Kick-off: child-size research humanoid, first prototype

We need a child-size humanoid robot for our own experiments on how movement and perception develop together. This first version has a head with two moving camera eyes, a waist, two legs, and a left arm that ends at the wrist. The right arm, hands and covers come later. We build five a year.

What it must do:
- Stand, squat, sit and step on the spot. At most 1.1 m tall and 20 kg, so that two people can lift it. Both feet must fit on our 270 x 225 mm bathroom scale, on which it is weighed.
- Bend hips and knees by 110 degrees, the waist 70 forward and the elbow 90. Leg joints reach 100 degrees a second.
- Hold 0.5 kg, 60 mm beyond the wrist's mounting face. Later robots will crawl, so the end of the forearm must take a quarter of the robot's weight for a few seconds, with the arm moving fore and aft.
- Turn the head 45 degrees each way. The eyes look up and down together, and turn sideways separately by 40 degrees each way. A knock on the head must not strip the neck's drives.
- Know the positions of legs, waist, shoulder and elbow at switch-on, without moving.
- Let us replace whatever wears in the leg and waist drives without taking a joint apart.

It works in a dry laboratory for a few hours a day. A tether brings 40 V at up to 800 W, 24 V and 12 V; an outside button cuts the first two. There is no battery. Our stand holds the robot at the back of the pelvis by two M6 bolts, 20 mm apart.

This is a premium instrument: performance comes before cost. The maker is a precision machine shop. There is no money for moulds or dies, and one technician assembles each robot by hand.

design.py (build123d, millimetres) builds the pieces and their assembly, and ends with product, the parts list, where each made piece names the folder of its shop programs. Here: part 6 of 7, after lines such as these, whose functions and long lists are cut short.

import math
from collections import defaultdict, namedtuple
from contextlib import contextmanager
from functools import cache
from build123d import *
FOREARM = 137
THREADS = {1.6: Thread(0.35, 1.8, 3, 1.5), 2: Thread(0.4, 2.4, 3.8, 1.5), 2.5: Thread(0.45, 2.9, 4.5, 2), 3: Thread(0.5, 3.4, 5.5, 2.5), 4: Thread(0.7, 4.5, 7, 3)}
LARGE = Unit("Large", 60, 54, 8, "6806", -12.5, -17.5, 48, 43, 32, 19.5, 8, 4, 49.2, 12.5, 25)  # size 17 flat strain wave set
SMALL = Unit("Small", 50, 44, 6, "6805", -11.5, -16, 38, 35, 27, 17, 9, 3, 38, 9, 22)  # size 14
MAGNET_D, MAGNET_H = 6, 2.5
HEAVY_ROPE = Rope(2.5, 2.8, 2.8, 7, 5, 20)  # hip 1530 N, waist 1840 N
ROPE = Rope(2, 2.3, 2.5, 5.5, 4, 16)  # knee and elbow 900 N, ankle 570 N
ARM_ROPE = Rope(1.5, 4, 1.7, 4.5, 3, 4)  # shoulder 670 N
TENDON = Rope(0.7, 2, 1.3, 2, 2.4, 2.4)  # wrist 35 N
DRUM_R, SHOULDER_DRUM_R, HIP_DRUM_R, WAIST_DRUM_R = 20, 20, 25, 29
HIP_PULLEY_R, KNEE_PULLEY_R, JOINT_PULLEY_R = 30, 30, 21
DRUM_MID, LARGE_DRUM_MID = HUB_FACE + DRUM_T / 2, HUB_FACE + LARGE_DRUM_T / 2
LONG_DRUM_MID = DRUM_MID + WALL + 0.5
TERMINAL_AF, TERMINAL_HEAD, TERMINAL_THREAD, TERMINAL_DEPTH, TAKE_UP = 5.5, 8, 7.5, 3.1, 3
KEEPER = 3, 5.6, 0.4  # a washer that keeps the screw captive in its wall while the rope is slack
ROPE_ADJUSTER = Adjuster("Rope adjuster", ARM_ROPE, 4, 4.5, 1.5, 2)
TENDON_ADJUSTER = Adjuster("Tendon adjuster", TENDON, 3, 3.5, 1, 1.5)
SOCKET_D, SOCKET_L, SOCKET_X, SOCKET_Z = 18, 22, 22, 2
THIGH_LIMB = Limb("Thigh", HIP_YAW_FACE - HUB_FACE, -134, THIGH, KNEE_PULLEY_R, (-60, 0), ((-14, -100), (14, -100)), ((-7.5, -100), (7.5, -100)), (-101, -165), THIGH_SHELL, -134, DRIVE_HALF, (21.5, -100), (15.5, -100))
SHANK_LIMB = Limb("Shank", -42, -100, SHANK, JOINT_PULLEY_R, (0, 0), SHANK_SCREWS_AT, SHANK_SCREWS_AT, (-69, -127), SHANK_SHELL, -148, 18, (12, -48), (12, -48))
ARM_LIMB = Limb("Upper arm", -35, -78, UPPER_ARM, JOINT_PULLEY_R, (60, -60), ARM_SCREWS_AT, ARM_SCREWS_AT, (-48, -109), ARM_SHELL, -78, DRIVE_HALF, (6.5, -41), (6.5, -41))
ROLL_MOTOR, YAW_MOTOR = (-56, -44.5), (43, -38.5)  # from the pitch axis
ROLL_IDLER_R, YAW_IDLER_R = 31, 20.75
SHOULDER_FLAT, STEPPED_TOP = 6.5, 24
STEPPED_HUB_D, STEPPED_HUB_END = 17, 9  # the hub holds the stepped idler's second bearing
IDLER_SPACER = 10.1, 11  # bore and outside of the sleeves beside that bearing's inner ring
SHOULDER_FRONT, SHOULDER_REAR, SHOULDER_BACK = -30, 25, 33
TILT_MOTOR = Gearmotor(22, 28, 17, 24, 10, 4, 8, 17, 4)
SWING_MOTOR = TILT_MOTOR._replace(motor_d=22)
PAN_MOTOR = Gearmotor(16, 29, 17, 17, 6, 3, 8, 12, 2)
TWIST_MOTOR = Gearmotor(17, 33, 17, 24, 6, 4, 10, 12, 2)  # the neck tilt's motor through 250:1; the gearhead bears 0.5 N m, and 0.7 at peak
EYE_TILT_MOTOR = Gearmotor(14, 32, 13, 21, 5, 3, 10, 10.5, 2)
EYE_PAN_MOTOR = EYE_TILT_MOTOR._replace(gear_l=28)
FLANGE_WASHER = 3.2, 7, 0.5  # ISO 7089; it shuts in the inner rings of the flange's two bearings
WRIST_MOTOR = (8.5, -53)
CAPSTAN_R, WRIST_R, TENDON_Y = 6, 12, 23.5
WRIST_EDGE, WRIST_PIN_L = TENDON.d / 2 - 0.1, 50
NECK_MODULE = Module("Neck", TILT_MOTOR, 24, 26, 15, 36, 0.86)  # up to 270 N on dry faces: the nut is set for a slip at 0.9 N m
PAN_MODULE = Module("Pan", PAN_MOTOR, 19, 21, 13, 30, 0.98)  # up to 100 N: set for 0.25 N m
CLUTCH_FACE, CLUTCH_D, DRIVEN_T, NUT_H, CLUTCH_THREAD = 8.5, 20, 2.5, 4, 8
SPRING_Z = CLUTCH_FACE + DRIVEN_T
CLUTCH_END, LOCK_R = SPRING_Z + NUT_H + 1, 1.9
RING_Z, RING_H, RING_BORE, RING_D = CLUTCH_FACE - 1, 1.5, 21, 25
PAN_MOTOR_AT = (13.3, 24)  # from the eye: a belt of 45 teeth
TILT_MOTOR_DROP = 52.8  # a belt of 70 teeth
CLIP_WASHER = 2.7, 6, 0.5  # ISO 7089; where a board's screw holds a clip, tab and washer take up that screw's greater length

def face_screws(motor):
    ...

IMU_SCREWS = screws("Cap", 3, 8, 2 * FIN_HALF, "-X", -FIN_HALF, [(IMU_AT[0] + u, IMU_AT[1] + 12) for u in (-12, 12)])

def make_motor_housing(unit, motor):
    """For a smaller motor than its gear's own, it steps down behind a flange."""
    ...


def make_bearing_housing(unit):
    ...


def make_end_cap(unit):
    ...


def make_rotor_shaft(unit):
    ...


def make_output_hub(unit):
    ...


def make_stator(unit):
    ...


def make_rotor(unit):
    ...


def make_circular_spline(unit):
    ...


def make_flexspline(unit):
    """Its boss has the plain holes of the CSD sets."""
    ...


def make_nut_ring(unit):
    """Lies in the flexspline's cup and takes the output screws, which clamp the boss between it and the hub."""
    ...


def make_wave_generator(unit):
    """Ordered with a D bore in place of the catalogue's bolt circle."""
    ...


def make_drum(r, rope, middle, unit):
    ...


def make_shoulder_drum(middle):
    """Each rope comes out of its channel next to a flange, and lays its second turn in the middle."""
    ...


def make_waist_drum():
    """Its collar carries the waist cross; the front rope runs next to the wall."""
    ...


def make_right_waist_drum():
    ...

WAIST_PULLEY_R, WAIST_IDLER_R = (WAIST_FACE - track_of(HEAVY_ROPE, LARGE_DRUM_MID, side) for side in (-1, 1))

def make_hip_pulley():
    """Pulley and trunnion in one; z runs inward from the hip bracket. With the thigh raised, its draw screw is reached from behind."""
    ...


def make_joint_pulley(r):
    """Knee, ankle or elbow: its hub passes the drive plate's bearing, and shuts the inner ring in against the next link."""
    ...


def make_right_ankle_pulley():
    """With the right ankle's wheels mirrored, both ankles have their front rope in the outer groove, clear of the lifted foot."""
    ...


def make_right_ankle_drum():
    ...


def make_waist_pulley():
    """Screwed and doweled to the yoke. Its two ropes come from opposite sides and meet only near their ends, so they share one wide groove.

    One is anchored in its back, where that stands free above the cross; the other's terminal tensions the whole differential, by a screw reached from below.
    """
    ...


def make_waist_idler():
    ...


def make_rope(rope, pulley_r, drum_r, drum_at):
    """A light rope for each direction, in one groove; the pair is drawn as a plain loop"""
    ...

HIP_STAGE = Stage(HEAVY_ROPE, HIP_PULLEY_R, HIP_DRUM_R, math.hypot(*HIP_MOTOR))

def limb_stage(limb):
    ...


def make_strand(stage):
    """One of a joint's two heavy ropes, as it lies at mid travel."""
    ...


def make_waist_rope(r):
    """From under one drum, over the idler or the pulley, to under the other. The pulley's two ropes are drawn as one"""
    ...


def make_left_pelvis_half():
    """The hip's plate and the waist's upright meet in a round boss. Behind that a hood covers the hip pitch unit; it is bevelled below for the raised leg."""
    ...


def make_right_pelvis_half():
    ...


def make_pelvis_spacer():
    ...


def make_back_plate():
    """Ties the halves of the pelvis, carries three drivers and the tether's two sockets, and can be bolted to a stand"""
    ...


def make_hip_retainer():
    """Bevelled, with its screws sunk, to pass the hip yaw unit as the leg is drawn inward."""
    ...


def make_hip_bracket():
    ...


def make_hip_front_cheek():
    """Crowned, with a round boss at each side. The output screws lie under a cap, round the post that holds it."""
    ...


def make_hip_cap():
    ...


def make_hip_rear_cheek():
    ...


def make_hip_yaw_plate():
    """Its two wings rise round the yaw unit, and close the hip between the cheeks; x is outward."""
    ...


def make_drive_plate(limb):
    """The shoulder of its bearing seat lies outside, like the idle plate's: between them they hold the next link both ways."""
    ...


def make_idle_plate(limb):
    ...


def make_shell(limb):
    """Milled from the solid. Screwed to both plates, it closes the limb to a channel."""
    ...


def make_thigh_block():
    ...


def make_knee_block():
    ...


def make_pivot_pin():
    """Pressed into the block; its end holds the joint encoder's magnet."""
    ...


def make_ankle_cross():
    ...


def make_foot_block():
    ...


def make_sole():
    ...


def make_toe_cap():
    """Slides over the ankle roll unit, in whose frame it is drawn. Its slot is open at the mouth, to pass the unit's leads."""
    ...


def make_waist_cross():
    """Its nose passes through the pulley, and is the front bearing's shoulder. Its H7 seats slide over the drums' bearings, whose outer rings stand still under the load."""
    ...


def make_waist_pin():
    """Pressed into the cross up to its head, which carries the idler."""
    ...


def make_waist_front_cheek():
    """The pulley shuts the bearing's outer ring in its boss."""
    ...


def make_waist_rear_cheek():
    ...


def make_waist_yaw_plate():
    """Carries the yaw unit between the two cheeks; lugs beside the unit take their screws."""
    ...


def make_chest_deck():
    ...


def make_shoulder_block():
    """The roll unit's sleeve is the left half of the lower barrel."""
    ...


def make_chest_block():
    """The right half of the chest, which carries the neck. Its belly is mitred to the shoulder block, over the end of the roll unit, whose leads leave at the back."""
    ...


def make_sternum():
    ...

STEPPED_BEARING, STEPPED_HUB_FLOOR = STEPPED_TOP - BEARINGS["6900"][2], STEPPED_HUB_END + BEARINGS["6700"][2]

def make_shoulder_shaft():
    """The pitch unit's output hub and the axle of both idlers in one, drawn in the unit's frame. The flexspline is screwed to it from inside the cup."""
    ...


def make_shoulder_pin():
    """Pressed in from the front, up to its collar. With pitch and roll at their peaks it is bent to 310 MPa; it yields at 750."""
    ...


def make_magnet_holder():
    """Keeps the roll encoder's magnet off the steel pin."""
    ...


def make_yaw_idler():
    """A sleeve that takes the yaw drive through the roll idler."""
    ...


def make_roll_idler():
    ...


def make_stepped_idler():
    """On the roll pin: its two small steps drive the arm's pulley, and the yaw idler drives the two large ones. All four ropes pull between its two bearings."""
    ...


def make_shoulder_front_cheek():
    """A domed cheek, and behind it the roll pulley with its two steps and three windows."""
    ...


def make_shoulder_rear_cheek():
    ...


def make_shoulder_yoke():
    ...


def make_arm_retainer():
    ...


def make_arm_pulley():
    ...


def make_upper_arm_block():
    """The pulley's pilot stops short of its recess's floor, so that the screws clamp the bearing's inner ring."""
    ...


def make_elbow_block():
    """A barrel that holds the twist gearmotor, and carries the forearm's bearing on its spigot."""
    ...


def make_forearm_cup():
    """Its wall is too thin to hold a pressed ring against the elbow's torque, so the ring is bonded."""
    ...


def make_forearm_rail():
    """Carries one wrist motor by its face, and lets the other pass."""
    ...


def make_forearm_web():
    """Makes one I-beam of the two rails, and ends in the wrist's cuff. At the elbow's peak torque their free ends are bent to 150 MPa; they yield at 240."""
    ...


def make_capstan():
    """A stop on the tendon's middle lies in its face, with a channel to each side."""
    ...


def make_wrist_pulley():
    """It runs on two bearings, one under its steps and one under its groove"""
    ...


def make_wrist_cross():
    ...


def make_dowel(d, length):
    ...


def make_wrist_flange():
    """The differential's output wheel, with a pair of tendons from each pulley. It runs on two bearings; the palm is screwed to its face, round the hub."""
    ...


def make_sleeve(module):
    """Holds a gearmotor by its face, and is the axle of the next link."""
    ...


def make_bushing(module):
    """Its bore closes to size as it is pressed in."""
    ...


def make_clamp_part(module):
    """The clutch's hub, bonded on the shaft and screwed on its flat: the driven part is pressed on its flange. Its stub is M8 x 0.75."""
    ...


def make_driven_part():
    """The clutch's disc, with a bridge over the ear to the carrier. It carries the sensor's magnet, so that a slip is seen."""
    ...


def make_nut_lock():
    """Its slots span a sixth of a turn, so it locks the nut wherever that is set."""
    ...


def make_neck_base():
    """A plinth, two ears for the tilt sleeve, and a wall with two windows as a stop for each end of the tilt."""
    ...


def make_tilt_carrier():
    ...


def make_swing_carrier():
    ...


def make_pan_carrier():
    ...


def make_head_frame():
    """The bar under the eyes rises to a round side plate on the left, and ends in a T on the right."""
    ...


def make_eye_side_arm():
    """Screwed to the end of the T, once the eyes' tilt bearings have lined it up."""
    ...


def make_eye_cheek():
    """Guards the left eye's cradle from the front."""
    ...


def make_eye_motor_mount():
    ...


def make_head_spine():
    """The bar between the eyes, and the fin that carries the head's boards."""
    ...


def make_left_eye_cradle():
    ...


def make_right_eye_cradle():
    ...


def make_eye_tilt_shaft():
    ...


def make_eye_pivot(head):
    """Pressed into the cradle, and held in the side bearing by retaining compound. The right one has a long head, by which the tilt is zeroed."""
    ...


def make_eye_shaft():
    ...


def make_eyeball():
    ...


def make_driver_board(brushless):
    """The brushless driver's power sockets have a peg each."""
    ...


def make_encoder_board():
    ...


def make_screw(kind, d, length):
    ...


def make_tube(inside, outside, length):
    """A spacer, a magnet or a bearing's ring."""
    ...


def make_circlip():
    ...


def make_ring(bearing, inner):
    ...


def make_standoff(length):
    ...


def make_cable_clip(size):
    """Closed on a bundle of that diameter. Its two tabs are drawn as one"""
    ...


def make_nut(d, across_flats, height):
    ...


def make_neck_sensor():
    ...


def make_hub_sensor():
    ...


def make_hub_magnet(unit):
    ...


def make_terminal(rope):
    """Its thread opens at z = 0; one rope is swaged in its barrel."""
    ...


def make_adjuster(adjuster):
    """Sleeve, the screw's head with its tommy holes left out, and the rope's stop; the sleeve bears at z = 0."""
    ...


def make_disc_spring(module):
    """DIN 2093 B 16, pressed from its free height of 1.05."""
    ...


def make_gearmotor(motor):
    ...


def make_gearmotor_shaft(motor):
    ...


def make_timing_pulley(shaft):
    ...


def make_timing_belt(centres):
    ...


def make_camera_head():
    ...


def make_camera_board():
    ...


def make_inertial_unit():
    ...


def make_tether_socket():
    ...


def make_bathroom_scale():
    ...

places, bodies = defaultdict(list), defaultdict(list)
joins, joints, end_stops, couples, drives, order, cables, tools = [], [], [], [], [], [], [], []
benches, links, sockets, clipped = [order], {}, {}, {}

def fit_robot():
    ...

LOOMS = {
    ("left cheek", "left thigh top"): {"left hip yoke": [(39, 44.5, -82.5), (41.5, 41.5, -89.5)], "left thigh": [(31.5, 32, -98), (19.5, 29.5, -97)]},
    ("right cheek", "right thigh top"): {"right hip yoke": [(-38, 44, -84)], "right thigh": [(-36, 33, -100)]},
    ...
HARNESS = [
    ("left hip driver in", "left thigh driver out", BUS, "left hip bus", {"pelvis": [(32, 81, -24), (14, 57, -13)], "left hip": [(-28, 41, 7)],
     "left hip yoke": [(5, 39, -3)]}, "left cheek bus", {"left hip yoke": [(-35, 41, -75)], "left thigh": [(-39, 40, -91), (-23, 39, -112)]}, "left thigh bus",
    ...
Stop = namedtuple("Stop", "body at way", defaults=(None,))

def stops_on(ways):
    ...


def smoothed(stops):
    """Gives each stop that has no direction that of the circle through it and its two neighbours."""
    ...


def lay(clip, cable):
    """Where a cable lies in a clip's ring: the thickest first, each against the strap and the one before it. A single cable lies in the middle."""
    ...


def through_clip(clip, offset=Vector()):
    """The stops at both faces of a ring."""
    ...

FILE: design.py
def in_loom(first, last, cable):
    """A cable keeps its place in the loom, which twists evenly from one ring to the other."""
    middle = smoothed([through_clip(first)[1], *stops_on(LOOMS[first, last]), through_clip(last)[0]])[1:-1]
    across = [Vector(clipped[first].at.way("+X"))]
    for stop in middle:
        across.append((across[-1] - stop.way * across[-1].dot(stop.way)).normalized())
    twist = -math.degrees(math.atan2(*(across[-1].dot(Vector(clipped[last].at.way(way))) for way in ("+Y", "+X"))))
    for k, stop in enumerate(middle, 1):
        share = k / (len(middle) + 1)
        place = Plane(stop.at, across[k], stop.way).location * Rot(0, 0, twist * share) * Pos(lay(first, cable) * (1 - share) + lay(last, cable) * share)
        yield Stop(stop.body, place.position)


def wire(cable):
    start, end, lead, *way = cable
    stops = [Stop(sockets[start].body, sockets[start].frame.position, Vector(sockets[start].way("+Z")))]
    for before, step in zip([None, *way], way):
        if isinstance(step, dict):
            stops += stops_on(step)
            continue
        if isinstance(before, str) and (before, step) in LOOMS:
            stops += in_loom(before, step, cable)
        stops += through_clip(step, lay(step, cable))
    stops.append(Stop(sockets[end].body, sockets[end].frame.position, Vector(sockets[end].way("-Z"))))
    through = [[stop.body, [round(v, 3) for v in stop.at], [round(v, 4) for v in stop.way]] for stop in smoothed(stops)]
    cables.append({"d": lead.d, "finish": lead.finish, "through": through})


def wire_robot():
    for cable in HARNESS:
        wire(cable)


LOOKS = {"neck swing": 17, "neck pan": -35, "neck tilt": -15, "eye tilt": -15, "left eye pan": -20, "right eye pan": -20, "waist yaw": -20, "waist roll": -8,
         "shoulder roll": 15, "elbow": 50}
STEPS = {**LOOKS, "neck pan": 20, "left eye pan": 30, "right eye pan": 30, "waist pitch": 12, "waist yaw": 10, "shoulder pitch": -75, "shoulder yaw": 33, "elbow": 15,
         "forearm twist": -50, "wrist pitch": -30, "right hip pitch": 60, "right hip roll": 6, "right knee": -80, "right ankle pitch": -20, "right ankle roll": -6}
WAVES = {**STEPS, "neck tilt": 12, "eye tilt": 8, "waist pitch": 0, "waist roll": 0, "shoulder roll": 45, "shoulder yaw": 10, "elbow": 85, "forearm twist": 10,
         "wrist pitch": 0, "wrist yaw": 20, "right hip yaw": 25, "right hip roll": 20, "right knee": -40, "right ankle pitch": 20, "right ankle roll": -20}
STANDS = {**LOOKS, "neck pan": 0, "waist yaw": 0, "shoulder pitch": -50, "shoulder roll": 30, "shoulder yaw": 50, "elbow": 80}
STEPS_LEFT = {**STANDS, "left hip pitch": 45, "left hip roll": 12, "left hip yaw": 15, "left knee": -65, "left ankle pitch": -20, "left ankle roll": -12}
show = [{"move": {name: pose.get(name, 0) for name in {**WAVES, **STEPS_LEFT}}, "seconds": seconds}
        for pose, seconds in ((LOOKS, 0.8), (STEPS, 1.3), (WAVES, 1.1), (STANDS, 1), (STEPS_LEFT, 1.1), ({}, 1.2))]


# ================================================================ the parts list
ALUMINIUM, ERGAL = ("aluminium 6061-T6", "aluminium"), ("aluminium 7075-T6", "aluminium")
ANODISED = (ALUMINIUM[0], "black anodised")
STAINLESS = ("stainless steel 303", "stainless steel")
TEMPERED = ("alloy steel 42CrMo4", "steel")
BRONZE, RESIN, LAMINATE = ("phosphor bronze", "bronze"), ("resin", "white plastic"), ("FR4", "dark green plastic")


def made(folder, stuff, **more):
    return {"folder": folder, "material": stuff[0], "finish": stuff[1], **more}


def bought(name, grams, finish="steel", **more):
    return {"bought": name, "grams": grams, "finish": finish, **more}


def wire_rope(rope):
    return {"bought": f"galvanised steel wire rope 7x19, {rope.d:g} mm, grade 2160, with swaged stops {rope.stop_d:g} x {rope.stop_l:g}", "material": "spring steel", "finish": "blackened steel", "flexible": True}


def thread(male, d, pitch, start, end, at=Pos()):
    return {"male": male, "d": d, "pitch": pitch, "from": list((at * Pos(0, 0, start)).position), "to": list((at * Pos(0, 0, end)).position)}


def swage_terminal(rope, grams):
    return bought(f"swage terminal for one {rope.d:g} mm rope, barrel {rope.stop_d:g} x {rope.stop_l:g}, {TERMINAL_AF:g} across flats, female M3", grams, threads=[thread(False, 3, 0.5, 0, -TERMINAL_THREAD)])


def tapped(pattern, depth):
    return [thread(False, pattern.size, THREADS[pattern.size].pitch, -pattern.grip, -pattern.grip - depth, seat) for seat in pattern.seats]


if __name__ == "__main__":
    fit_robot()
    wire_robot()
    assembly = Compound(children=[
        *[place * make_motor_housing(LARGE, LARGE) for place in places["Large motor housing"]],  # Large motor housing
        *[place * make_bearing_housing(LARGE) for place in places["Large bearing housing"]],  # Large bearing housing
        *[place * make_end_cap(LARGE) for place in places["Large end cap"]],  # Large end cap
        *[place * make_rotor_shaft(LARGE) for place in places["Large rotor shaft"]],  # Large rotor shaft
        *[place * make_output_hub(LARGE) for place in places["Large output hub"]],  # Large output hub
        *[place * make_nut_ring(LARGE) for place in places["Large nut ring"]],  # Large nut ring
        *[place * make_motor_housing(SMALL, SMALL) for place in places["Small motor housing"]],  # Small motor housing
        *[place * make_bearing_housing(SMALL) for place in places["Small bearing housing"]],  # Small bearing housing
        *[place * make_end_cap(SMALL) for place in places["Small end cap"]],  # Small end cap
        *[place * make_rotor_shaft(SMALL) for place in places["Small rotor shaft"]],  # Small rotor shaft
        *[place * make_output_hub(SMALL) for place in places["Small output hub"]],  # Small output hub
        *[place * make_nut_ring(SMALL) for place in places["Small nut ring"]],  # Small nut ring
        *[place * make_motor_housing(LARGE, SMALL) for place in places["Waist motor housing"]],  # Waist motor housing
        *[place * make_drum(DRUM_R, ROPE, DRUM_MID, SMALL) for place in places["Drum"]],  # Drum
        *[place * make_shoulder_drum(LONG_DRUM_MID) for place in places["Long drum"]],  # Long drum
        *[place * make_shoulder_drum(DRUM_MID) for place in places["Yaw drum"]],  # Yaw drum
        *[place * make_drum(HIP_DRUM_R, HEAVY_ROPE, LARGE_DRUM_MID, LARGE) for place in places["Hip drum"]],  # Hip drum
        *[place * make_waist_drum() for place in places["Waist drum"]],  # Waist drum
        *[place * make_right_waist_drum() for place in places["Right waist drum"]],  # Right waist drum
        *[place * make_hip_pulley() for place in places["Hip pulley"]],  # Hip pulley
        *[place * make_joint_pulley(KNEE_PULLEY_R) for place in places["Knee pulley"]],  # Knee pulley
        *[place * make_joint_pulley(JOINT_PULLEY_R) for place in places["Joint pulley"]],  # Joint pulley
        *[place * make_right_ankle_pulley() for place in places["Right ankle pulley"]],  # Right ankle pulley
        *[place * make_right_ankle_drum() for place in places["Right ankle drum"]],  # Right ankle drum
        *[place * make_waist_pulley() for place in places["Waist pulley"]],  # Waist pulley
        *[place * make_waist_idler() for place in places["Waist idler"]],  # Waist idler
        *[place * make_hip_bracket() for place in places["Hip bracket"]],  # Hip bracket
        *[place * make_hip_front_cheek() for place in places["Hip front cheek"]],  # Hip front cheek
        *[place * make_hip_cap() for place in places["Hip cap"]],  # Hip cap
        *[place * make_hip_rear_cheek() for place in places["Hip rear cheek"]],  # Hip rear cheek
        *[place * make_hip_yaw_plate() for place in places["Hip yaw plate"]],  # Hip yaw plate
        *[place * make_waist_cross() for place in places["Waist cross"]],  # Waist cross
        *[place * make_ankle_cross() for place in places["Ankle cross"]],  # Ankle cross
        *[place * make_yaw_idler() for place in places["Yaw idler"]],  # Yaw idler
        *[place * make_roll_idler() for place in places["Roll idler"]],  # Roll idler
        *[place * make_stepped_idler() for place in places["Stepped idler"]],  # Stepped idler
        *[place * make_arm_pulley() for place in places["Arm pulley"]],  # Arm pulley
        *[place * make_left_pelvis_half() for place in places["Left pelvis half"]],  # Left pelvis half
        *[place * make_right_pelvis_half() for place in places["Right pelvis half"]],  # Right pelvis half
        *[place * make_pelvis_spacer() for place in places["Pelvis spacer"]],  # Pelvis spacer
        *[place * make_back_plate() for place in places["Back plate"]],  # Back plate
        *[place * make_hip_retainer() for place in places["Hip retainer"]],  # Hip retainer
        *[place * make_thigh_block() for place in places["Thigh block"]],  # Thigh block
        *[place * make_knee_block() for place in places["Knee block"]],  # Knee block
        *[place * make_foot_block() for place in places["Foot block"]],  # Foot block
        *[place * make_sole() for place in places["Sole"]],  # Sole
        *[place * make_toe_cap() for place in places["Toe cap"]],  # Toe cap
        *[place * make_waist_front_cheek() for place in places["Waist front cheek"]],  # Waist front cheek
        *[place * make_waist_rear_cheek() for place in places["Waist rear cheek"]],  # Waist rear cheek
        *[place * make_waist_yaw_plate() for place in places["Waist yaw plate"]],  # Waist yaw plate
        *[place * make_chest_deck() for place in places["Chest deck"]],  # Chest deck
        *[place * make_shoulder_block() for place in places["Shoulder block"]],  # Shoulder block
        *[place * make_chest_block() for place in places["Chest block"]],  # Chest block
        *[place * make_sternum() for place in places["Sternum"]],  # Sternum
        *[place * make_shoulder_front_cheek() for place in places["Shoulder front cheek"]],  # Shoulder front cheek
        *[place * make_shoulder_rear_cheek() for place in places["Shoulder rear cheek"]],  # Shoulder rear cheek
        *[place * make_shoulder_yoke() for place in places["Shoulder yoke"]],  # Shoulder yoke
        *[place * make_arm_retainer() for place in places["Arm retainer"]],  # Arm retainer
        *[place * make_upper_arm_block() for place in places["Upper arm block"]],  # Upper arm block
        *[place * make_elbow_block() for place in places["Elbow block"]],  # Elbow block
        *[place * make_forearm_cup() for place in places["Forearm cup"]],  # Forearm cup
        *[place * make_forearm_rail() for place in places["Forearm rail"]],  # Forearm rail
        *[place * make_forearm_web() for place in places["Forearm web"]],  # Forearm web
        *[place * make_capstan() for place in places["Capstan"]],  # Capstan
        *[place * make_wrist_pulley() for place in places["Wrist pulley"]],  # Wrist pulley
        *[place * make_wrist_cross() for place in places["Wrist cross"]],  # Wrist cross
        *[place * make_wrist_flange() for place in places["Wrist flange"]],  # Wrist flange
        *[place * make_driven_part() for place in places["Driven part"]],  # Driven part
        *[place * make_nut_lock() for place in places["Nut lock"]],  # Nut lock
        *[place * make_neck_base() for place in places["Neck base"]],  # Neck base
        *[place * make_tilt_carrier() for place in places["Tilt carrier"]],  # Tilt carrier
        *[place * make_swing_carrier() for place in places["Swing carrier"]],  # Swing carrier
        *[place * make_pan_carrier() for place in places["Pan carrier"]],  # Pan carrier
        *[place * make_head_frame() for place in places["Head frame"]],  # Head frame
        *[place * make_eye_side_arm() for place in places["Eye side arm"]],  # Eye side arm
        *[place * make_eye_cheek() for place in places["Eye cheek"]],  # Eye cheek
        *[place * make_head_spine() for place in places["Head spine"]],  # Head spine
        *[place * make_left_eye_cradle() for place in places["Left eye cradle"]],  # Left eye cradle
        *[place * make_right_eye_cradle() for place in places["Right eye cradle"]],  # Right eye cradle
        *[place * make_drive_plate(THIGH_LIMB) for place in places["Thigh drive plate"]],  # Thigh drive plate
        *[place * make_idle_plate(THIGH_LIMB) for place in places["Thigh idle plate"]],  # Thigh idle plate
        *[place * make_shell(THIGH_LIMB) for place in places["Thigh shell"]],  # Thigh shell
        *[place * make_drive_plate(SHANK_LIMB) for place in places["Shank drive plate"]],  # Shank drive plate
        *[place * make_idle_plate(SHANK_LIMB) for place in places["Shank idle plate"]],  # Shank idle plate
        *[place * make_shell(SHANK_LIMB) for place in places["Shank shell"]],  # Shank shell
        *[place * make_drive_plate(ARM_LIMB) for place in places["Upper arm drive plate"]],  # Upper arm drive plate
        *[place * make_idle_plate(ARM_LIMB) for place in places["Upper arm idle plate"]],  # Upper arm idle plate
        *[place * make_shell(ARM_LIMB) for place in places["Upper arm shell"]],  # Upper arm shell
        *[place * make_pivot_pin() for place in places["Pivot pin"]],  # Pivot pin
        *[place * make_waist_pin() for place in places["Waist pin"]],  # Waist pin
        *[place * make_shoulder_shaft() for place in places["Shoulder shaft"]],  # Shoulder shaft
        *[place * make_shoulder_pin() for place in places["Shoulder pin"]],  # Shoulder pin
        *[place * make_magnet_holder() for place in places["Magnet holder"]],  # Magnet holder
        *[place * make_eye_tilt_shaft() for place in places["Eye tilt shaft"]],  # Eye tilt shaft
        *[place * make_eye_shaft() for place in places["Eye shaft"]],  # Eye shaft
        *[place * make_eye_pivot(2) for place in places["Eye pivot"]],  # Eye pivot
        *[place * make_eye_pivot(14) for place in places["Long eye pivot"]],  # Long eye pivot
        *[place * make_sleeve(NECK_MODULE) for place in places["Neck sleeve"]],  # Neck sleeve
        *[place * make_bushing(NECK_MODULE) for place in places["Neck bushing"]],  # Neck bushing
        *[place * make_clamp_part(NECK_MODULE) for place in places["Neck clamp part"]],  # Neck clamp part
        *[place * make_sleeve(PAN_MODULE) for place in places["Pan sleeve"]],  # Pan sleeve
        *[place * make_bushing(PAN_MODULE) for place in places["Pan bushing"]],  # Pan bushing
        *[place * make_clamp_part(PAN_MODULE) for place in places["Pan clamp part"]],  # Pan clamp part
        *[place * make_eyeball() for place in places["Eyeball"]],  # Eyeball
        *[place * make_driver_board(True) for place in places["Brushless driver board"]],  # Brushless driver board
        *[place * make_driver_board(False) for place in places["Brushed driver board"]],  # Brushed driver board
        *[place * make_encoder_board() for place in places["Encoder board"]],  # Encoder board
        *[place * make_eye_motor_mount() for place in places["Eye motor mount"]],  # Eye motor mount
        *[place * make_bathroom_scale() for place in places["Bathroom scale"]],  # Bathroom scale
        *[place * make_ring("608", True) for place in places["Bearing 608 inner ring"]],  # Bearing 608 inner ring
        *[place * make_ring("608", False) for place in places["Bearing 608 outer ring"]],  # Bearing 608 outer ring
        *[place * make_ring("6700", True) for place in places["Bearing 6700 inner ring"]],  # Bearing 6700 inner ring
        *[place * make_ring("6700", False) for place in places["Bearing 6700 outer ring"]],  # Bearing 6700 outer ring
        *[place * make_ring("6707", True) for place in places["Bearing 6707 inner ring"]],  # Bearing 6707 inner ring
        *[place * make_ring("6707", False) for place in places["Bearing 6707 outer ring"]],  # Bearing 6707 outer ring
        *[place * make_ring("6708", True) for place in places["Bearing 6708 inner ring"]],  # Bearing 6708 inner ring
        *[place * make_ring("6708", False) for place in places["Bearing 6708 outer ring"]],  # Bearing 6708 outer ring
        *[place * make_ring("6803", True) for place in places["Bearing 6803 inner ring"]],  # Bearing 6803 inner ring
        *[place * make_ring("6803", False) for place in places["Bearing 6803 outer ring"]],  # Bearing 6803 outer ring
        *[place * make_ring("6804", True) for place in places["Bearing 6804 inner ring"]],  # Bearing 6804 inner ring
        *[place * make_ring("6804", False) for place in places["Bearing 6804 outer ring"]],  # Bearing 6804 outer ring
        *[place * make_ring("6805", True) for place in places["Bearing 6805 inner ring"]],  # Bearing 6805 inner ring
        *[place * make_ring("6805", False) for place in places["Bearing 6805 outer ring"]],  # Bearing 6805 outer ring
        *[place * make_ring("6806", True) for place in places["Bearing 6806 inner ring"]],  # Bearing 6806 inner ring
        *[place * make_ring("6806", False) for place in places["Bearing 6806 outer ring"]],  # Bearing 6806 outer ring
        *[place * make_ring("6808", True) for place in places["Bearing 6808 inner ring"]],  # Bearing 6808 inner ring
        *[place * make_ring("6808", False) for place in places["Bearing 6808 outer ring"]],  # Bearing 6808 outer ring
        *[place * make_ring("683", True) for place in places["Bearing 683 inner ring"]],  # Bearing 683 inner ring
        *[place * make_ring("683", False) for place in places["Bearing 683 outer ring"]],  # Bearing 683 outer ring
        *[place * make_ring("686", True) for place in places["Bearing 686 inner ring"]],  # Bearing 686 inner ring
        *[place * make_ring("686", False) for place in places["Bearing 686 outer ring"]],  # Bearing 686 outer ring
        *[place * make_ring("688", True) for place in places["Bearing 688 inner ring"]],  # Bearing 688 inner ring
        *[place * make_ring("688", False) for place in places["Bearing 688 outer ring"]],  # Bearing 688 outer ring
        *[place * make_ring("6900", True) for place in places["Bearing 6900 inner ring"]],  # Bearing 6900 inner ring
        *[place * make_ring("6900", False) for place in places["Bearing 6900 outer ring"]],  # Bearing 6900 outer ring
        *[place * make_ring("6002", True) for place in places["Bearing 6002 inner ring"]],  # Bearing 6002 inner ring
        *[place * make_ring("6002", False) for place in places["Bearing 6002 outer ring"]],  # Bearing 6002 outer ring
        *[place * make_ring("MR148", True) for place in places["Bearing MR148 inner ring"]],  # Bearing MR148 inner ring
        *[place * make_ring("MR148", False) for place in places["Bearing MR148 outer ring"]],  # Bearing MR148 outer ring
        *[place * make_screw("Button", 2.5, 6) for place in places["Button screw M2.5x6, thread lock"]],  # Button screw M2.5x6, thread lock
        *[place * make_screw("Button", 3, 16) for place in places["Button screw M3x16"]],  # Button screw M3x16
        *[place * make_screw("Button", 3, 6) for place in places["Button screw M3x6"]],  # Button screw M3x6
        *[place * make_cable_clip(1.6) for place in places["Cable clip 1.6"]],  # Cable clip 1.6
        *[place * make_cable_clip(3.2) for place in places["Cable clip 3.2"]],  # Cable clip 3.2
        *[place * make_cable_clip(5) for place in places["Cable clip 5"]],  # Cable clip 5
        *[place * make_cable_clip(6.5) for place in places["Cable clip 6.5"]],  # Cable clip 6.5
        *[place * make_cable_clip(8) for place in places["Cable clip 8"]],  # Cable clip 8
        *[place * make_cable_clip(9.5) for place in places["Cable clip 9.5"]],  # Cable clip 9.5
        *[place * make_camera_board() for place in places["Camera board"]],  # Camera board
        *[place * make_camera_head() for place in places["Camera head"]],  # Camera head
        *[place * make_screw("Cap", 1.6, 4) for place in places["Cap screw M1.6x4"]],  # Cap screw M1.6x4
        *[place * make_screw("Cap", 2.5, 10) for place in places["Cap screw M2.5x10"]],  # Cap screw M2.5x10
        *[place * make_screw("Cap", 2.5, 16) for place in places["Cap screw M2.5x16"]],  # Cap screw M2.5x16
        *[place * make_screw("Cap", 2.5, 18) for place in places["Cap screw M2.5x18"]],  # Cap screw M2.5x18
        *[place * make_screw("Cap", 2.5, 20) for place in places["Cap screw M2.5x20"]],  # Cap screw M2.5x20
        *[place * make_screw("Cap", 2.5, 28) for place in places["Cap screw M2.5x28"]],  # Cap screw M2.5x28
        *[place * make_screw("Cap", 2.5, 6) for place in places["Cap screw M2.5x6"]],  # Cap screw M2.5x6
        *[place * make_screw("Cap", 2.5, 8) for place in places["Cap screw M2.5x8"]],  # Cap screw M2.5x8
        *[place * make_screw("Cap", 2, 4) for place in places["Cap screw M2x4, thread lock"]],  # Cap screw M2x4, thread lock
        *[place * make_screw("Cap", 3, 10) for place in places["Cap screw M3x10"]],  # Cap screw M3x10
        *[place * make_screw("Cap", 3, 16) for place in places["Cap screw M3x16"]],  # Cap screw M3x16
        *[place * make_screw("Cap", 3, 20) for place in places["Cap screw M3x20"]],  # Cap screw M3x20
        *[place * make_screw("Cap", 3, 25) for place in places["Cap screw M3x25"]],  # Cap screw M3x25
        *[place * make_screw("Cap", 3, 8) for place in places["Cap screw M3x8"]],  # Cap screw M3x8
        *[place * make_screw("Cap", 4, 10) for place in places["Cap screw M4x10, thread lock"]],  # Cap screw M4x10, thread lock
        *[place * make_screw("Cap", 4, 16) for place in places["Cap screw M4x16"]],  # Cap screw M4x16
        *[place * make_screw("Cap", 4, 20) for place in places["Cap screw M4x20"]],  # Cap screw M4x20
        *[place * make_nut(CLUTCH_THREAD, 13, NUT_H) for place in places["Clutch nut"]],  # Clutch nut
        *[place * make_screw("Countersunk", 2.5, 8) for place in places["Countersunk screw M2.5x8"]],  # Countersunk screw M2.5x8
        *[place * make_screw("Countersunk", 2, 5) for place in places["Countersunk screw M2x5"]],  # Countersunk screw M2x5
        *[place * make_screw("Countersunk", 2, 6) for place in places["Countersunk screw M2x6"]],  # Countersunk screw M2x6
        *[place * make_screw("Countersunk", 3, 10) for place in places["Countersunk screw M3x10"]],  # Countersunk screw M3x10
        *[place * make_screw("Countersunk", 3, 12) for place in places["Countersunk screw M3x12"]],  # Countersunk screw M3x12
        *[place * make_screw("Countersunk", 3, 8) for place in places["Countersunk screw M3x8"]],  # Countersunk screw M3x8
        *[place * make_screw("Countersunk", 4, 12) for place in places["Countersunk screw M4x12"]],  # Countersunk screw M4x12
        *[place * make_dowel(2, 6) for place in places["Dowel 2x6"]],  # Dowel 2x6
        *[place * make_dowel(2, 8) for place in places["Dowel 2x8"]],  # Dowel 2x8
        *[place * make_dowel(3, 10) for place in places["Dowel 3x10"]],  # Dowel 3x10
        *[place * make_dowel(4, 10) for place in places["Dowel 4x10"]],  # Dowel 4x10

        *[place * make_dowel(5, 24) for place in places["Dowel 5x24"]],  # Dowel 5x24
        *[place * make_tube(0, MAGNET_D, MAGNET_H) for place in places["Encoder magnet"]],  # Encoder magnet
        *[place * make_timing_belt(math.hypot(*PAN_MOTOR_AT)) for place in places["Eye pan belt"]],  # Eye pan belt
        *[place * make_gearmotor(EYE_PAN_MOTOR) for place in places["Eye pan gearmotor"]],  # Eye pan gearmotor
        *[place * make_gearmotor_shaft(EYE_PAN_MOTOR) for place in places["Eye pan gearmotor shaft"]],  # Eye pan gearmotor shaft
        *[place * make_timing_belt(TILT_MOTOR_DROP) for place in places["Eye tilt belt"]],  # Eye tilt belt
        *[place * make_strand(HIP_STAGE) for place in places["Hip rope"]],  # Hip rope
        *[place * make_hub_sensor() for place in places["Hub angle sensor"]],  # Hub angle sensor
        *[place * make_inertial_unit() for place in places["Inertial unit"]],  # Inertial unit
        *[place * make_circular_spline(LARGE) for place in places["Large circular spline"]],  # Large circular spline
        *[place * make_flexspline(LARGE) for place in places["Large flexspline"]],  # Large flexspline
        *[place * make_hub_magnet(LARGE) for place in places["Large hub magnet"]],  # Large hub magnet
        *[place * make_rotor(LARGE) for place in places["Large rotor"]],  # Large rotor
        *[place * make_stator(LARGE) for place in places["Large stator"]],  # Large stator
        *[place * make_wave_generator(LARGE) for place in places["Large wave generator"]],  # Large wave generator
        *[place * make_neck_sensor() for place in places["Neck angle sensor"]],  # Neck angle sensor
        *[place * make_disc_spring(NECK_MODULE) for place in places["Neck disc spring"]],  # Neck disc spring
        *[place * make_tube(RING_BORE, RING_D, RING_H) for place in places["Neck magnet"]],  # Neck magnet
        *[place * make_gearmotor(SWING_MOTOR) for place in places["Neck swing gearmotor"]],  # Neck swing gearmotor
        *[place * make_gearmotor_shaft(SWING_MOTOR) for place in places["Neck swing gearmotor shaft"]],  # Neck swing gearmotor shaft
        *[place * make_gearmotor(TILT_MOTOR) for place in places["Neck tilt gearmotor"]],  # Neck tilt gearmotor
        *[place * make_gearmotor_shaft(TILT_MOTOR) for place in places["Neck tilt gearmotor shaft"]],  # Neck tilt gearmotor shaft
        *[place * make_nut(2.5, 5, 2) for place in places["Nut M2.5"]],  # Nut M2.5
        *[place * make_disc_spring(PAN_MODULE) for place in places["Pan disc spring"]],  # Pan disc spring
        *[place * make_gearmotor(PAN_MOTOR) for place in places["Pan gearmotor"]],  # Pan gearmotor
        *[place * make_gearmotor_shaft(PAN_MOTOR) for place in places["Pan gearmotor shaft"]],  # Pan gearmotor shaft
        *[place * make_tether_socket() for place in places["Power socket"]],  # Power socket
        *[place * make_adjuster(ROPE_ADJUSTER) for place in places["Rope adjuster"]],  # Rope adjuster
        *[place * make_terminal(ROPE) for place in places["Rope terminal"]],  # Rope terminal
        *[place * make_terminal(HEAVY_ROPE) for place in places["Heavy rope terminal"]],  # Heavy rope terminal
        *[place * make_tube(*KEEPER) for place in places["Retaining washer"]],  # Retaining washer
        *[place * make_circlip() for place in places["Circlip 17"]],  # Circlip 17
        *[place * make_screw("Set", 2, 2.5) for place in places["Set screw M2x2.5, thread lock"]],  # Set screw M2x2.5, thread lock
        *[place * make_screw("Set", 2, 3) for place in places["Set screw M2x3, thread lock"]],  # Set screw M2x3, thread lock
        *[place * make_screw("Set", 3, 3) for place in places["Set screw M3x3, thread lock"]],  # Set screw M3x3, thread lock
        *[place * make_screw("Set", 4, 4) for place in places["Set screw M4x4, thread lock"]],  # Set screw M4x4, thread lock
        *[place * make_strand(limb_stage(SHANK_LIMB)) for place in places["Shank rope"]],  # Shank rope
        *[place * make_rope(ARM_ROPE, ROLL_IDLER_R, SHOULDER_DRUM_R, ROLL_MOTOR) for place in places["Shoulder roll rope"]],  # Shoulder roll rope
        *[place * make_tube(8.1, 11, SHOULDER_REAR - STEPPED_TOP) for place in places["Shoulder shim"]],  # Shoulder shim
        *[place * make_tube(*IDLER_SPACER, STEPPED_HUB_END - SHOULDER_FLAT) for place in places["Shoulder spacer"]],  # Shoulder spacer
        *[place * make_tube(*IDLER_SPACER, STEPPED_BEARING - STEPPED_HUB_FLOOR) for place in places["Idler spacer"]],  # Idler spacer
        *[place * make_rope(ARM_ROPE, YAW_IDLER_R, SHOULDER_DRUM_R, YAW_MOTOR) for place in places["Shoulder yaw rope"]],  # Shoulder yaw rope
        *[place * make_circular_spline(SMALL) for place in places["Small circular spline"]],  # Small circular spline
        *[place * make_flexspline(SMALL) for place in places["Small flexspline"]],  # Small flexspline
        *[place * make_hub_magnet(SMALL) for place in places["Small hub magnet"]],  # Small hub magnet
        *[place * make_rotor(SMALL) for place in places["Small rotor"]],  # Small rotor
        *[place * make_stator(SMALL) for place in places["Small stator"]],  # Small stator
        *[place * make_wave_generator(SMALL) for place in places["Small wave generator"]],  # Small wave generator
        *[place * make_nut(SOCKET_D, 22, 3) for place in places["Socket nut"]],  # Socket nut
        *[place * make_tube(2.7, 4.5, 10) for place in places["Spacer M2.5x10"]],  # Spacer M2.5x10
        *[place * make_tube(2.7, 4.5, 4) for place in places["Spacer M2.5x4"]],  # Spacer M2.5x4
        *[place * make_tube(2.7, 4.5, 9) for place in places["Spacer M2.5x9"]],  # Spacer M2.5x9
        *[place * make_tube(3.2, 5, 9) for place in places["Spacer M3x9"]],  # Spacer M3x9
        *[place * make_standoff(12) for place in places["Standoff M2.5x12"]],  # Standoff M2.5x12
        *[place * make_standoff(15) for place in places["Standoff M2.5x15"]],  # Standoff M2.5x15
        *[place * make_standoff(8) for place in places["Standoff M2.5x8"]],  # Standoff M2.5x8
        *[place * make_adjuster(TENDON_ADJUSTER) for place in places["Tendon adjuster"]],  # Tendon adjuster
        *[place * make_tether_socket() for place in places["Tether socket"]],  # Tether socket
        *[place * make_strand(limb_stage(THIGH_LIMB)) for place in places["Thigh rope"]],  # Thigh rope
        *[place * make_gearmotor(EYE_TILT_MOTOR) for place in places["Tilt gearmotor"]],  # Tilt gearmotor
        *[place * make_gearmotor_shaft(EYE_TILT_MOTOR) for place in places["Tilt gearmotor shaft"]],  # Tilt gearmotor shaft
        *[place * make_timing_pulley(6) for place in places["Tilt timing pulley"]],  # Tilt timing pulley
        *[place * make_timing_pulley(3) for place in places["Timing pulley"]],  # Timing pulley
        *[place * make_gearmotor(TWIST_MOTOR) for place in places["Twist gearmotor"]],  # Twist gearmotor
        *[place * make_gearmotor_shaft(TWIST_MOTOR) for place in places["Twist gearmotor shaft"]],  # Twist gearmotor shaft
        *[place * make_strand(limb_stage(ARM_LIMB)) for place in places["Upper arm rope"]],  # Upper arm rope
        *[place * make_waist_rope(WAIST_PULLEY_R) for place in places["Waist front rope"]],  # Waist front rope
        *[place * make_waist_rope(WAIST_IDLER_R) for place in places["Waist rope"]],  # Waist rope
        *[place * make_tube(*CLIP_WASHER) for place in places["Washer M2.5"]],  # Washer M2.5
        *[place * make_tube(*FLANGE_WASHER) for place in places["Washer M3"]],  # Washer M3
        *[place * make_dowel(3, WRIST_PIN_L) for place in places["Wrist pin"]],  # Wrist pin
        *[place * make_rope(TENDON, WRIST_R, CAPSTAN_R, (WRIST_MOTOR[0], FOREARM + WRIST_MOTOR[1])) for place in places["Wrist tendon"]],  # Wrist tendon
    ])

    product = {
        "name": "iCub research humanoid robot, first prototype",
        "yearly": 5,
        "pieces": {
            "Large motor housing": made("large_motor_housing", ALUMINIUM),
            "Large bearing housing": made("large_bearing_housing", ALUMINIUM),
            "Large end cap": made("large_end_cap", ALUMINIUM),
            "Large rotor shaft": made("large_rotor_shaft", STAINLESS),
            "Large output hub": made("large_output_hub", ERGAL),
            "Large nut ring": made("large_nut_ring", TEMPERED),
            "Small motor housing": made("small_motor_housing", ALUMINIUM),
            "Small bearing housing": made("small_bearing_housing", ALUMINIUM),
            "Small end cap": made("small_end_cap", ALUMINIUM),
            "Small rotor shaft": made("small_rotor_shaft", STAINLESS),
            "Small output hub": made("small_output_hub", ERGAL),
            "Small nut ring": made("small_nut_ring", TEMPERED),
            "Waist motor housing": made("waist_motor_housing", ALUMINIUM),
            "Drum": made("drum", ERGAL),
            "Long drum": made("long_drum", ERGAL),
            "Yaw drum": made("yaw_drum", ERGAL),
            "Hip drum": made("hip_drum", ERGAL),
            "Waist drum": made("waist_drum", ERGAL),
            "Right waist drum": made("right_waist_drum", ERGAL),
            "Hip pulley": made("hip_pulley", ERGAL),
            "Knee pulley": made("knee_pulley", ERGAL),
            "Joint pulley": made("joint_pulley", ERGAL),
            "Right ankle pulley": made("right_ankle_pulley", ERGAL),
            "Right ankle drum": made("right_ankle_drum", ERGAL),
            "Waist pulley": made("waist_pulley", ERGAL),
            "Waist idler": made("waist_idler", ERGAL),
            "Hip bracket": made("hip_bracket", ERGAL),
            "Hip front cheek": made("hip_front_cheek", ERGAL),
            "Hip cap": made("hip_cap", ALUMINIUM),
            "Hip rear cheek": made("hip_rear_cheek", ERGAL),
            "Hip yaw plate": made("hip_yaw_plate", ERGAL),
            "Waist cross": made("waist_cross", ERGAL),
            "Ankle cross": made("ankle_cross", ERGAL),
            "Yaw idler": made("yaw_idler", ERGAL),
            "Roll idler": made("roll_idler", ERGAL),
            "Stepped idler": made("stepped_idler", ERGAL),
            "Arm pulley": made("arm_pulley", ERGAL),
            "Left pelvis half": made("left_pelvis_half", ERGAL),
            "Right pelvis half": made("right_pelvis_half", ERGAL),
            "Pelvis spacer": made("pelvis_spacer", ALUMINIUM),
            "Back plate": made("back_plate", ALUMINIUM),
            "Hip retainer": made("hip_retainer", ALUMINIUM),
            "Thigh block": made("thigh_block", ALUMINIUM),
            "Knee block": made("knee_block", ALUMINIUM),
            "Foot block": made("foot_block", ALUMINIUM),
            "Sole": made("sole", ALUMINIUM),
            "Toe cap": made("toe_cap", ALUMINIUM),
            "Waist front cheek": made("waist_front_cheek", ALUMINIUM),
            "Waist rear cheek": made("waist_rear_cheek", ALUMINIUM),
            "Waist yaw plate": made("waist_yaw_plate", ALUMINIUM),
            "Chest deck": made("chest_deck", ALUMINIUM),
            "Shoulder block": made("shoulder_block", ALUMINIUM),
            "Chest block": made("chest_block", ALUMINIUM),
            "Sternum": made("sternum", ALUMINIUM),
            "Shoulder front cheek": made("shoulder_front_cheek", ALUMINIUM),
            "Shoulder rear cheek": made("shoulder_rear_cheek", ALUMINIUM),
            "Shoulder yoke": made("shoulder_yoke", ALUMINIUM),
            "Arm retainer": made("arm_retainer", ALUMINIUM),
            "Upper arm block": made("upper_arm_block", ALUMINIUM),
            "Elbow block": made("elbow_block", ALUMINIUM),
            "Forearm cup": made("forearm_cup", ALUMINIUM),
            "Forearm rail": made("forearm_rail", ALUMINIUM),
            "Forearm web": made("forearm_web", ALUMINIUM),
            "Capstan": made("capstan", ALUMINIUM),
            "Wrist pulley": made("wrist_pulley", ALUMINIUM),
            "Wrist cross": made("wrist_cross", ALUMINIUM),
            "Wrist flange": made("wrist_flange", ALUMINIUM),
            "Driven part": made("driven_part", ALUMINIUM),
            "Nut lock": made("nut_lock", ALUMINIUM),
            "Neck base": made("neck_base", ALUMINIUM),
            "Tilt carrier": made("tilt_carrier", ALUMINIUM),
            "Swing carrier": made("swing_carrier", ALUMINIUM),
            "Pan carrier": made("pan_carrier", ALUMINIUM),
            "Head frame": made("head_frame", ALUMINIUM),
            "Eye side arm": made("eye_side_arm", ANODISED),
            "Eye cheek": made("eye_cheek", ALUMINIUM),
            "Head spine": made("head_spine", ALUMINIUM),
            "Left eye cradle": made("left_eye_cradle", ANODISED),
            "Right eye cradle": made("right_eye_cradle", ANODISED),
            "Thigh drive plate": made("thigh_drive_plate", ERGAL),
            "Thigh idle plate": made("thigh_idle_plate", ERGAL),
            "Thigh shell": made("thigh_shell", ALUMINIUM),
            "Shank drive plate": made("shank_drive_plate", ERGAL),
            "Shank idle plate": made("shank_idle_plate", ERGAL),
            "Shank shell": made("shank_shell", ALUMINIUM),
            "Upper arm drive plate": made("upper_arm_drive_plate", ERGAL),
            "Upper arm idle plate": made("upper_arm_idle_plate", ERGAL),
            "Upper arm shell": made("upper_arm_shell", ALUMINIUM),
            "Pivot pin": made("pivot_pin", STAINLESS),
            "Waist pin": made("waist_pin", STAINLESS),
            "Shoulder shaft": made("shoulder_shaft", TEMPERED),
            "Shoulder pin": made("shoulder_pin", TEMPERED),
            "Magnet holder": made("magnet_holder", ALUMINIUM),
            "Eye tilt shaft": made("eye_tilt_shaft", STAINLESS),
            "Eye shaft": made("eye_shaft", TEMPERED),
            "Eye pivot": made("eye_pivot", TEMPERED),
            "Long eye pivot": made("long_eye_pivot", TEMPERED),
            "Neck sleeve": made("neck_sleeve", STAINLESS),
            "Neck bushing": made("neck_bushing", BRONZE),
            "Neck clamp part": made("neck_clamp_part", STAINLESS, threads=[thread(True, CLUTCH_THREAD, 0.75, SPRING_Z + 0.3, CLUTCH_END)]),
            "Pan sleeve": made("pan_sleeve", STAINLESS),
            "Pan bushing": made("pan_bushing", BRONZE),
            "Pan clamp part": made("pan_clamp_part", STAINLESS, threads=[thread(True, CLUTCH_THREAD, 0.75, SPRING_Z + 0.3, CLUTCH_END)]),
            "Eyeball": made("eyeball", RESIN),
            "Brushless driver board": made("brushless_driver_board", LAMINATE),
            "Brushed driver board": made("brushed_driver_board", LAMINATE),
            "Encoder board": made("encoder_board", LAMINATE),
            "Eye motor mount": made("eye_motor_mount", ALUMINIUM),
            "Bathroom scale": bought("bathroom scale", 1400, "white paint", prop=True),
            "Bearing 608 inner ring": {"bought": "BEARING 608"},
            "Bearing 608 outer ring": {"bought": "BEARING 608"},
            "Bearing 6700 inner ring": bought("thin-section ball bearing 10x15x4", 0.8),
            "Bearing 6700 outer ring": bought("thin-section ball bearing 10x15x4", 1.1),
            "Bearing 6707 inner ring": bought("thin-section ball bearing 35x44x5", 6),
            "Bearing 6707 outer ring": bought("thin-section ball bearing 35x44x5", 9),
            "Bearing 6708 inner ring": bought("thin-section four-point contact ball bearing 40x50x6", 9.2),
            "Bearing 6708 outer ring": bought("thin-section four-point contact ball bearing 40x50x6", 13.8),
            "Bearing 6803 inner ring": bought("thin-section ball bearing 17x26x5", 3.2),
            "Bearing 6803 outer ring": bought("thin-section ball bearing 17x26x5", 4.8),
            "Bearing 6804 inner ring": bought("thin-section four-point contact ball bearing 20x32x7", 7.2),
            "Bearing 6804 outer ring": bought("thin-section four-point contact ball bearing 20x32x7", 10.8),
            "Bearing 6805 inner ring": bought("thin-section four-point contact ball bearing 25x37x7", 8.8),
            "Bearing 6805 outer ring": bought("thin-section four-point contact ball bearing 25x37x7", 13.2),
            "Bearing 6806 inner ring": bought("thin-section four-point contact ball bearing 30x42x7", 10.4),
            "Bearing 6806 outer ring": bought("thin-section four-point contact ball bearing 30x42x7", 15.6),
            "Bearing 6808 inner ring": bought("thin-section four-point contact ball bearing 40x52x7", 13.2),
            "Bearing 6808 outer ring": bought("thin-section four-point contact ball bearing 40x52x7", 19.8),
            "Bearing 683 inner ring": {"bought": "BEARING 683"},
            "Bearing 683 outer ring": {"bought": "BEARING 683"},
            "Bearing 686 inner ring": {"bought": "BEARING 686"},
            "Bearing 686 outer ring": {"bought": "BEARING 686"},
            "Bearing 688 inner ring": bought("full-complement ball bearing 688, 8x16x5", 1.6),
            "Bearing 688 outer ring": bought("full-complement ball bearing 688, 8x16x5", 2.4),
            "Bearing 6900 inner ring": {"bought": "BEARING 6900"},
            "Bearing 6900 outer ring": {"bought": "BEARING 6900"},
            "Bearing 6002 inner ring": {"bought": "BEARING 6002"},
            "Bearing 6002 outer ring": {"bought": "BEARING 6002"},
            "Bearing MR148 inner ring": bought("ball bearing 8x14x4", 0.8),
            "Bearing MR148 outer ring": bought("ball bearing 8x14x4", 1.2),
            "Button screw M2.5x6, thread lock": {"bought": "ISO7380 M2.5x6"},
            "Button screw M3x16": {"bought": "ISO7380 M3x16"},
            "Button screw M3x6": {"bought": "ISO7380 M3x6"},
            "Cable clip 1.6": bought("nylon P-clip for a bundle of 1.6 mm, 6 wide, for an M2.5 screw", 0.1, "white plastic"),
            "Cable clip 3.2": bought("nylon P-clip for a bundle of 3.2 mm, 6 wide, for an M2.5 screw", 0.15, "white plastic"),
            "Cable clip 5": bought("nylon P-clip for a bundle of 5 mm, 6 wide, for an M2.5 screw", 0.2, "white plastic"),
            "Cable clip 6.5": bought("nylon P-clip for a bundle of 6.5 mm, 6 wide, for an M2.5 screw", 0.2, "white plastic"),
            "Cable clip 8": bought("nylon P-clip for a bundle of 8 mm, 6 wide, for an M2.5 screw", 0.25, "white plastic"),
            "Cable clip 9.5": bought("nylon P-clip for a bundle of 9.5 mm, 6 wide, for an M2.5 screw", 0.3, "white plastic"),
            "Camera board": bought("FireWire camera module for a remote head, 12 V 2 W", 25, "dark green plastic"),
            "Camera head": bought("camera head 640 x 480 with lens", 12, "black plastic"),
            "Cap screw M1.6x4": {"bought": "ISO4762 M1.6x4"},
            "Cap screw M2.5x10": {"bought": "ISO4762 M2.5x10"},
            "Cap screw M2.5x16": {"bought": "ISO4762 M2.5x16"},
            "Cap screw M2.5x18": {"bought": "ISO4762 M2.5x18"},
            "Cap screw M2.5x20": {"bought": "ISO4762 M2.5x20"},
            "Cap screw M2.5x28": {"bought": "ISO4762 M2.5x28"},
            "Cap screw M2.5x6": {"bought": "ISO4762 M2.5x6"},
            "Cap screw M2.5x8": {"bought": "ISO4762 M2.5x8"},
            "Cap screw M2x4, thread lock": {"bought": "ISO4762 M2x4"},
            "Cap screw M3x10": {"bought": "ISO4762 M3x10"},
            "Cap screw M3x16": {"bought": "ISO4762 M3x16"},
            "Cap screw M3x20": {"bought": "ISO4762 M3x20"},
            "Cap screw M3x25": {"bought": "ISO4762 M3x25"},
            "Cap screw M3x8": {"bought": "ISO4762 M3x8"},
            "Cap screw M4x10, thread lock": {"bought": "ISO4762 M4x10"},
            "Cap screw M4x16": {"bought": "ISO4762 M4x16"},
            "Cap screw M4x20": {"bought": "ISO4762 M4x20"},
            "Clutch nut": {"bought": "ISO4035 M8x0.75"},
            "Countersunk screw M2.5x8": {"bought": "ISO10642 M2.5x8"},
            "Countersunk screw M2x5": {"bought": "ISO10642 M2x5"},
            "Countersunk screw M2x6": {"bought": "ISO10642 M2x6"},
            "Countersunk screw M3x10": {"bought": "ISO10642 M3x10"},
            "Countersunk screw M3x12": {"bought": "ISO10642 M3x12"},
            "Countersunk screw M3x8": {"bought": "ISO10642 M3x8"},
            "Countersunk screw M4x12": {"bought": "ISO10642 M4x12"},
            "Dowel 2x6": {"bought": "ISO2338 2x6"},
            "Dowel 2x8": {"bought": "ISO2338 2x8"},
            "Dowel 3x10": {"bought": "ISO2338 3x10"},
            "Dowel 4x10": {"bought": "ISO2338 4x10"},
            "Dowel 5x24": {"bought": "ISO2338 5x24"},
            "Encoder magnet": bought("disc magnet 6 x 2.5, magnetised across", 0.5),
            "Eye pan belt": bought("toothed belt MXL, 2.032 mm pitch, 45 teeth, 3.2 wide", 0.4, "black rubber", material="rubber", flexible=True),
            "Eye pan gearmotor": bought("DC gear motor 13 x 19, 24 V, 14 mm planetary gearhead 66:1, encoder 400 lines", 34, "steel", threads=tapped(face_screws(EYE_PAN_MOTOR), 4)),
            "Eye pan gearmotor shaft": bought("DC gear motor 13 x 19, 24 V, 14 mm planetary gearhead 66:1, encoder 400 lines", 0.8),
            "Eye tilt belt": bought("toothed belt MXL, 2.032 mm pitch, 70 teeth, 3.2 wide", 0.6, "black rubber", material="rubber", flexible=True),
            "Hip rope": wire_rope(HEAVY_ROPE),
            "Hub angle sensor": bought("side-shaft magnetic angle sensor MA732, SPI (CS, SCLK, MISO; MOSI and SSCK tied low), 3.3 V, potted, with leads", 0.3, "black plastic"),
            "Inertial unit": bought("inertial measurement unit, 12 V 0.4 W", 50, "black plastic", threads=tapped(IMU_SCREWS, 7)),
            "Large circular spline": bought("flat strain wave reducer set CSD-17-100, size 17, ratio 100", 43, "steel"),
            "Large flexspline": bought("flat strain wave reducer set CSD-17-100, size 17, ratio 100", 19, "steel"),
            "Large hub magnet": bought("ring magnet 37 x 33.1 x 3, magnetised across", 3.9),
            "Large rotor": bought("frameless brushless motor 49 x 12.5, 40 V, 0.3 N m at 3 A", 38, "blackened steel"),
            "Large stator": bought("frameless brushless motor 49 x 12.5, 40 V, 0.3 N m at 3 A", 150, "copper"),
            "Large wave generator": bought("flat strain wave reducer set CSD-17-100, size 17, ratio 100", 38, "steel"),
            "Neck angle sensor": bought("linear Hall sensor, 3.3 V, potted, with leads", 0.3, "white plastic"),
            "Neck disc spring": bought("disc spring DIN 2093 B 16 x 8.2 x 0.6", 0.7, "blackened steel", material="spring steel", flexible=True),
            "Neck magnet": bought("ring magnet 25 x 21 x 1.5, magnetised across", 1.3),
            "Neck swing gearmotor": bought("DC gear motor 22 x 24, 24 V, 22 mm planetary gearhead 245:1, encoder 512 lines", 80, "steel", threads=tapped(face_screws(SWING_MOTOR), 4)),
            "Neck swing gearmotor shaft": bought("DC gear motor 22 x 24, 24 V, 22 mm planetary gearhead 245:1, encoder 512 lines", 1.3),
            "Neck tilt gearmotor": bought("DC gear motor 17 x 24, 24 V, 22 mm planetary gearhead 343:1, encoder 512 lines", 62, "steel", threads=tapped(face_screws(TILT_MOTOR), 4)),
            "Neck tilt gearmotor shaft": bought("DC gear motor 17 x 24, 24 V, 22 mm planetary gearhead 343:1, encoder 512 lines", 1.3),
            "Nut M2.5": {"bought": "ISO4032 M2.5"},
            "Pan disc spring": bought("disc spring DIN 2093 B 16 x 8.2 x 0.6", 0.7, "blackened steel", material="spring steel", flexible=True),
            "Pan gearmotor": bought("DC gear motor 17 x 17, 24 V, 16 mm planetary gearhead 246:1, encoder 512 lines", 50, "steel", threads=tapped(face_screws(PAN_MOTOR), 4)),
            "Pan gearmotor shaft": bought("DC gear motor 17 x 17, 24 V, 16 mm planetary gearhead 246:1, encoder 512 lines", 0.8),
            "Power socket": bought("push-pull panel socket, size 3B, M18x1, 8 contacts of 13 A", 25, threads=[thread(True, SOCKET_D, 1, 0, -SOCKET_L)]),
            "Retaining washer": bought("push-on retaining washer for a captive M3 screw, 5.6 x 0.4", 0.05, material="spring steel"),
            "Circlip 17": bought("circlip DIN 471, 17 x 1", 0.8, "blackened steel", material="spring steel"),
            "Rope adjuster": bought("barrel adjuster M3 for 1.5 mm rope, with the rope's swaged stop", 0.6),
            "Rope terminal": swage_terminal(ROPE, 2.4),
            "Heavy rope terminal": swage_terminal(HEAVY_ROPE, 3.5),
            "Set screw M2x2.5, thread lock": {"bought": "ISO4026 M2x2.5"},
            "Set screw M2x3, thread lock": {"bought": "ISO4026 M2x3"},
            "Set screw M3x3, thread lock": {"bought": "ISO4026 M3x3"},
            "Set screw M4x4, thread lock": {"bought": "ISO4026 M4x4"},
            "Shank rope": wire_rope(ROPE),
            "Shoulder roll rope": wire_rope(ARM_ROPE),
            "Shoulder shim": bought("steel shim ring 8 x 11 x 1", 0.3),
            "Shoulder spacer": bought("steel spacer sleeve 10 x 11 x 2.5", 0.3),
            "Idler spacer": bought("steel spacer sleeve 10 x 11 x 5", 0.6),
            "Shoulder yaw rope": wire_rope(ARM_ROPE),
            "Small circular spline": bought("flat strain wave reducer set CSD-14-100, size 14, ratio 100", 28, "steel"),
            "Small flexspline": bought("flat strain wave reducer set CSD-14-100, size 14, ratio 100", 13, "steel"),
            "Small hub magnet": bought("ring magnet 32 x 28.1 x 3, magnetised across", 3.3),
            "Small rotor": bought("frameless brushless motor 38 x 9, 40 V, 0.14 N m at 2 A", 20, "blackened steel"),
            "Small stator": bought("frameless brushless motor 38 x 9, 40 V, 0.14 N m at 2 A", 62, "copper"),
            "Small wave generator": bought("flat strain wave reducer set CSD-14-100, size 14, ratio 100", 21, "steel"),
            "Socket nut": bought("panel nut M18x1", 3, threads=[thread(False, SOCKET_D, 1, 0, 3)]),
            "Spacer M2.5x10": {"bought": "round spacer for M2.5, 10 long", "material": "aluminium 6061-T6", "finish": "aluminium"},
            "Spacer M2.5x4": {"bought": "round spacer for M2.5, 4 long", "material": "aluminium 6061-T6", "finish": "aluminium"},
            "Spacer M2.5x9": {"bought": "round spacer for M2.5, 9 long", "material": "aluminium 6061-T6", "finish": "aluminium"},
            "Spacer M3x9": {"bought": "round spacer for M3, 9 long", "material": "aluminium 6061-T6", "finish": "aluminium"},
            "Standoff M2.5x12": bought("male-female hexagon pillar M2.5, 12 long", 1.3, threads=[thread(True, 2.5, 0.45, 0, -5), thread(False, 2.5, 0.45, 12, 5)]),
            "Standoff M2.5x15": bought("male-female hexagon pillar M2.5, 15 long", 1.3, threads=[thread(True, 2.5, 0.45, 0, -5), thread(False, 2.5, 0.45, 15, 8)]),
            "Standoff M2.5x8": bought("male-female hexagon pillar M2.5, 8 long", 1.3, threads=[thread(True, 2.5, 0.45, 0, -5), thread(False, 2.5, 0.45, 8, 1)]),
            "Tendon adjuster": bought("barrel adjuster M2 for 0.7 mm rope, with the rope's swaged stop", 0.3),
            "Tether socket": bought("push-pull panel socket, size 3B, M18x1, 22 contacts of 5.5 A", 25, threads=[thread(True, SOCKET_D, 1, 0, -SOCKET_L)]),
            "Thigh rope": wire_rope(ROPE),
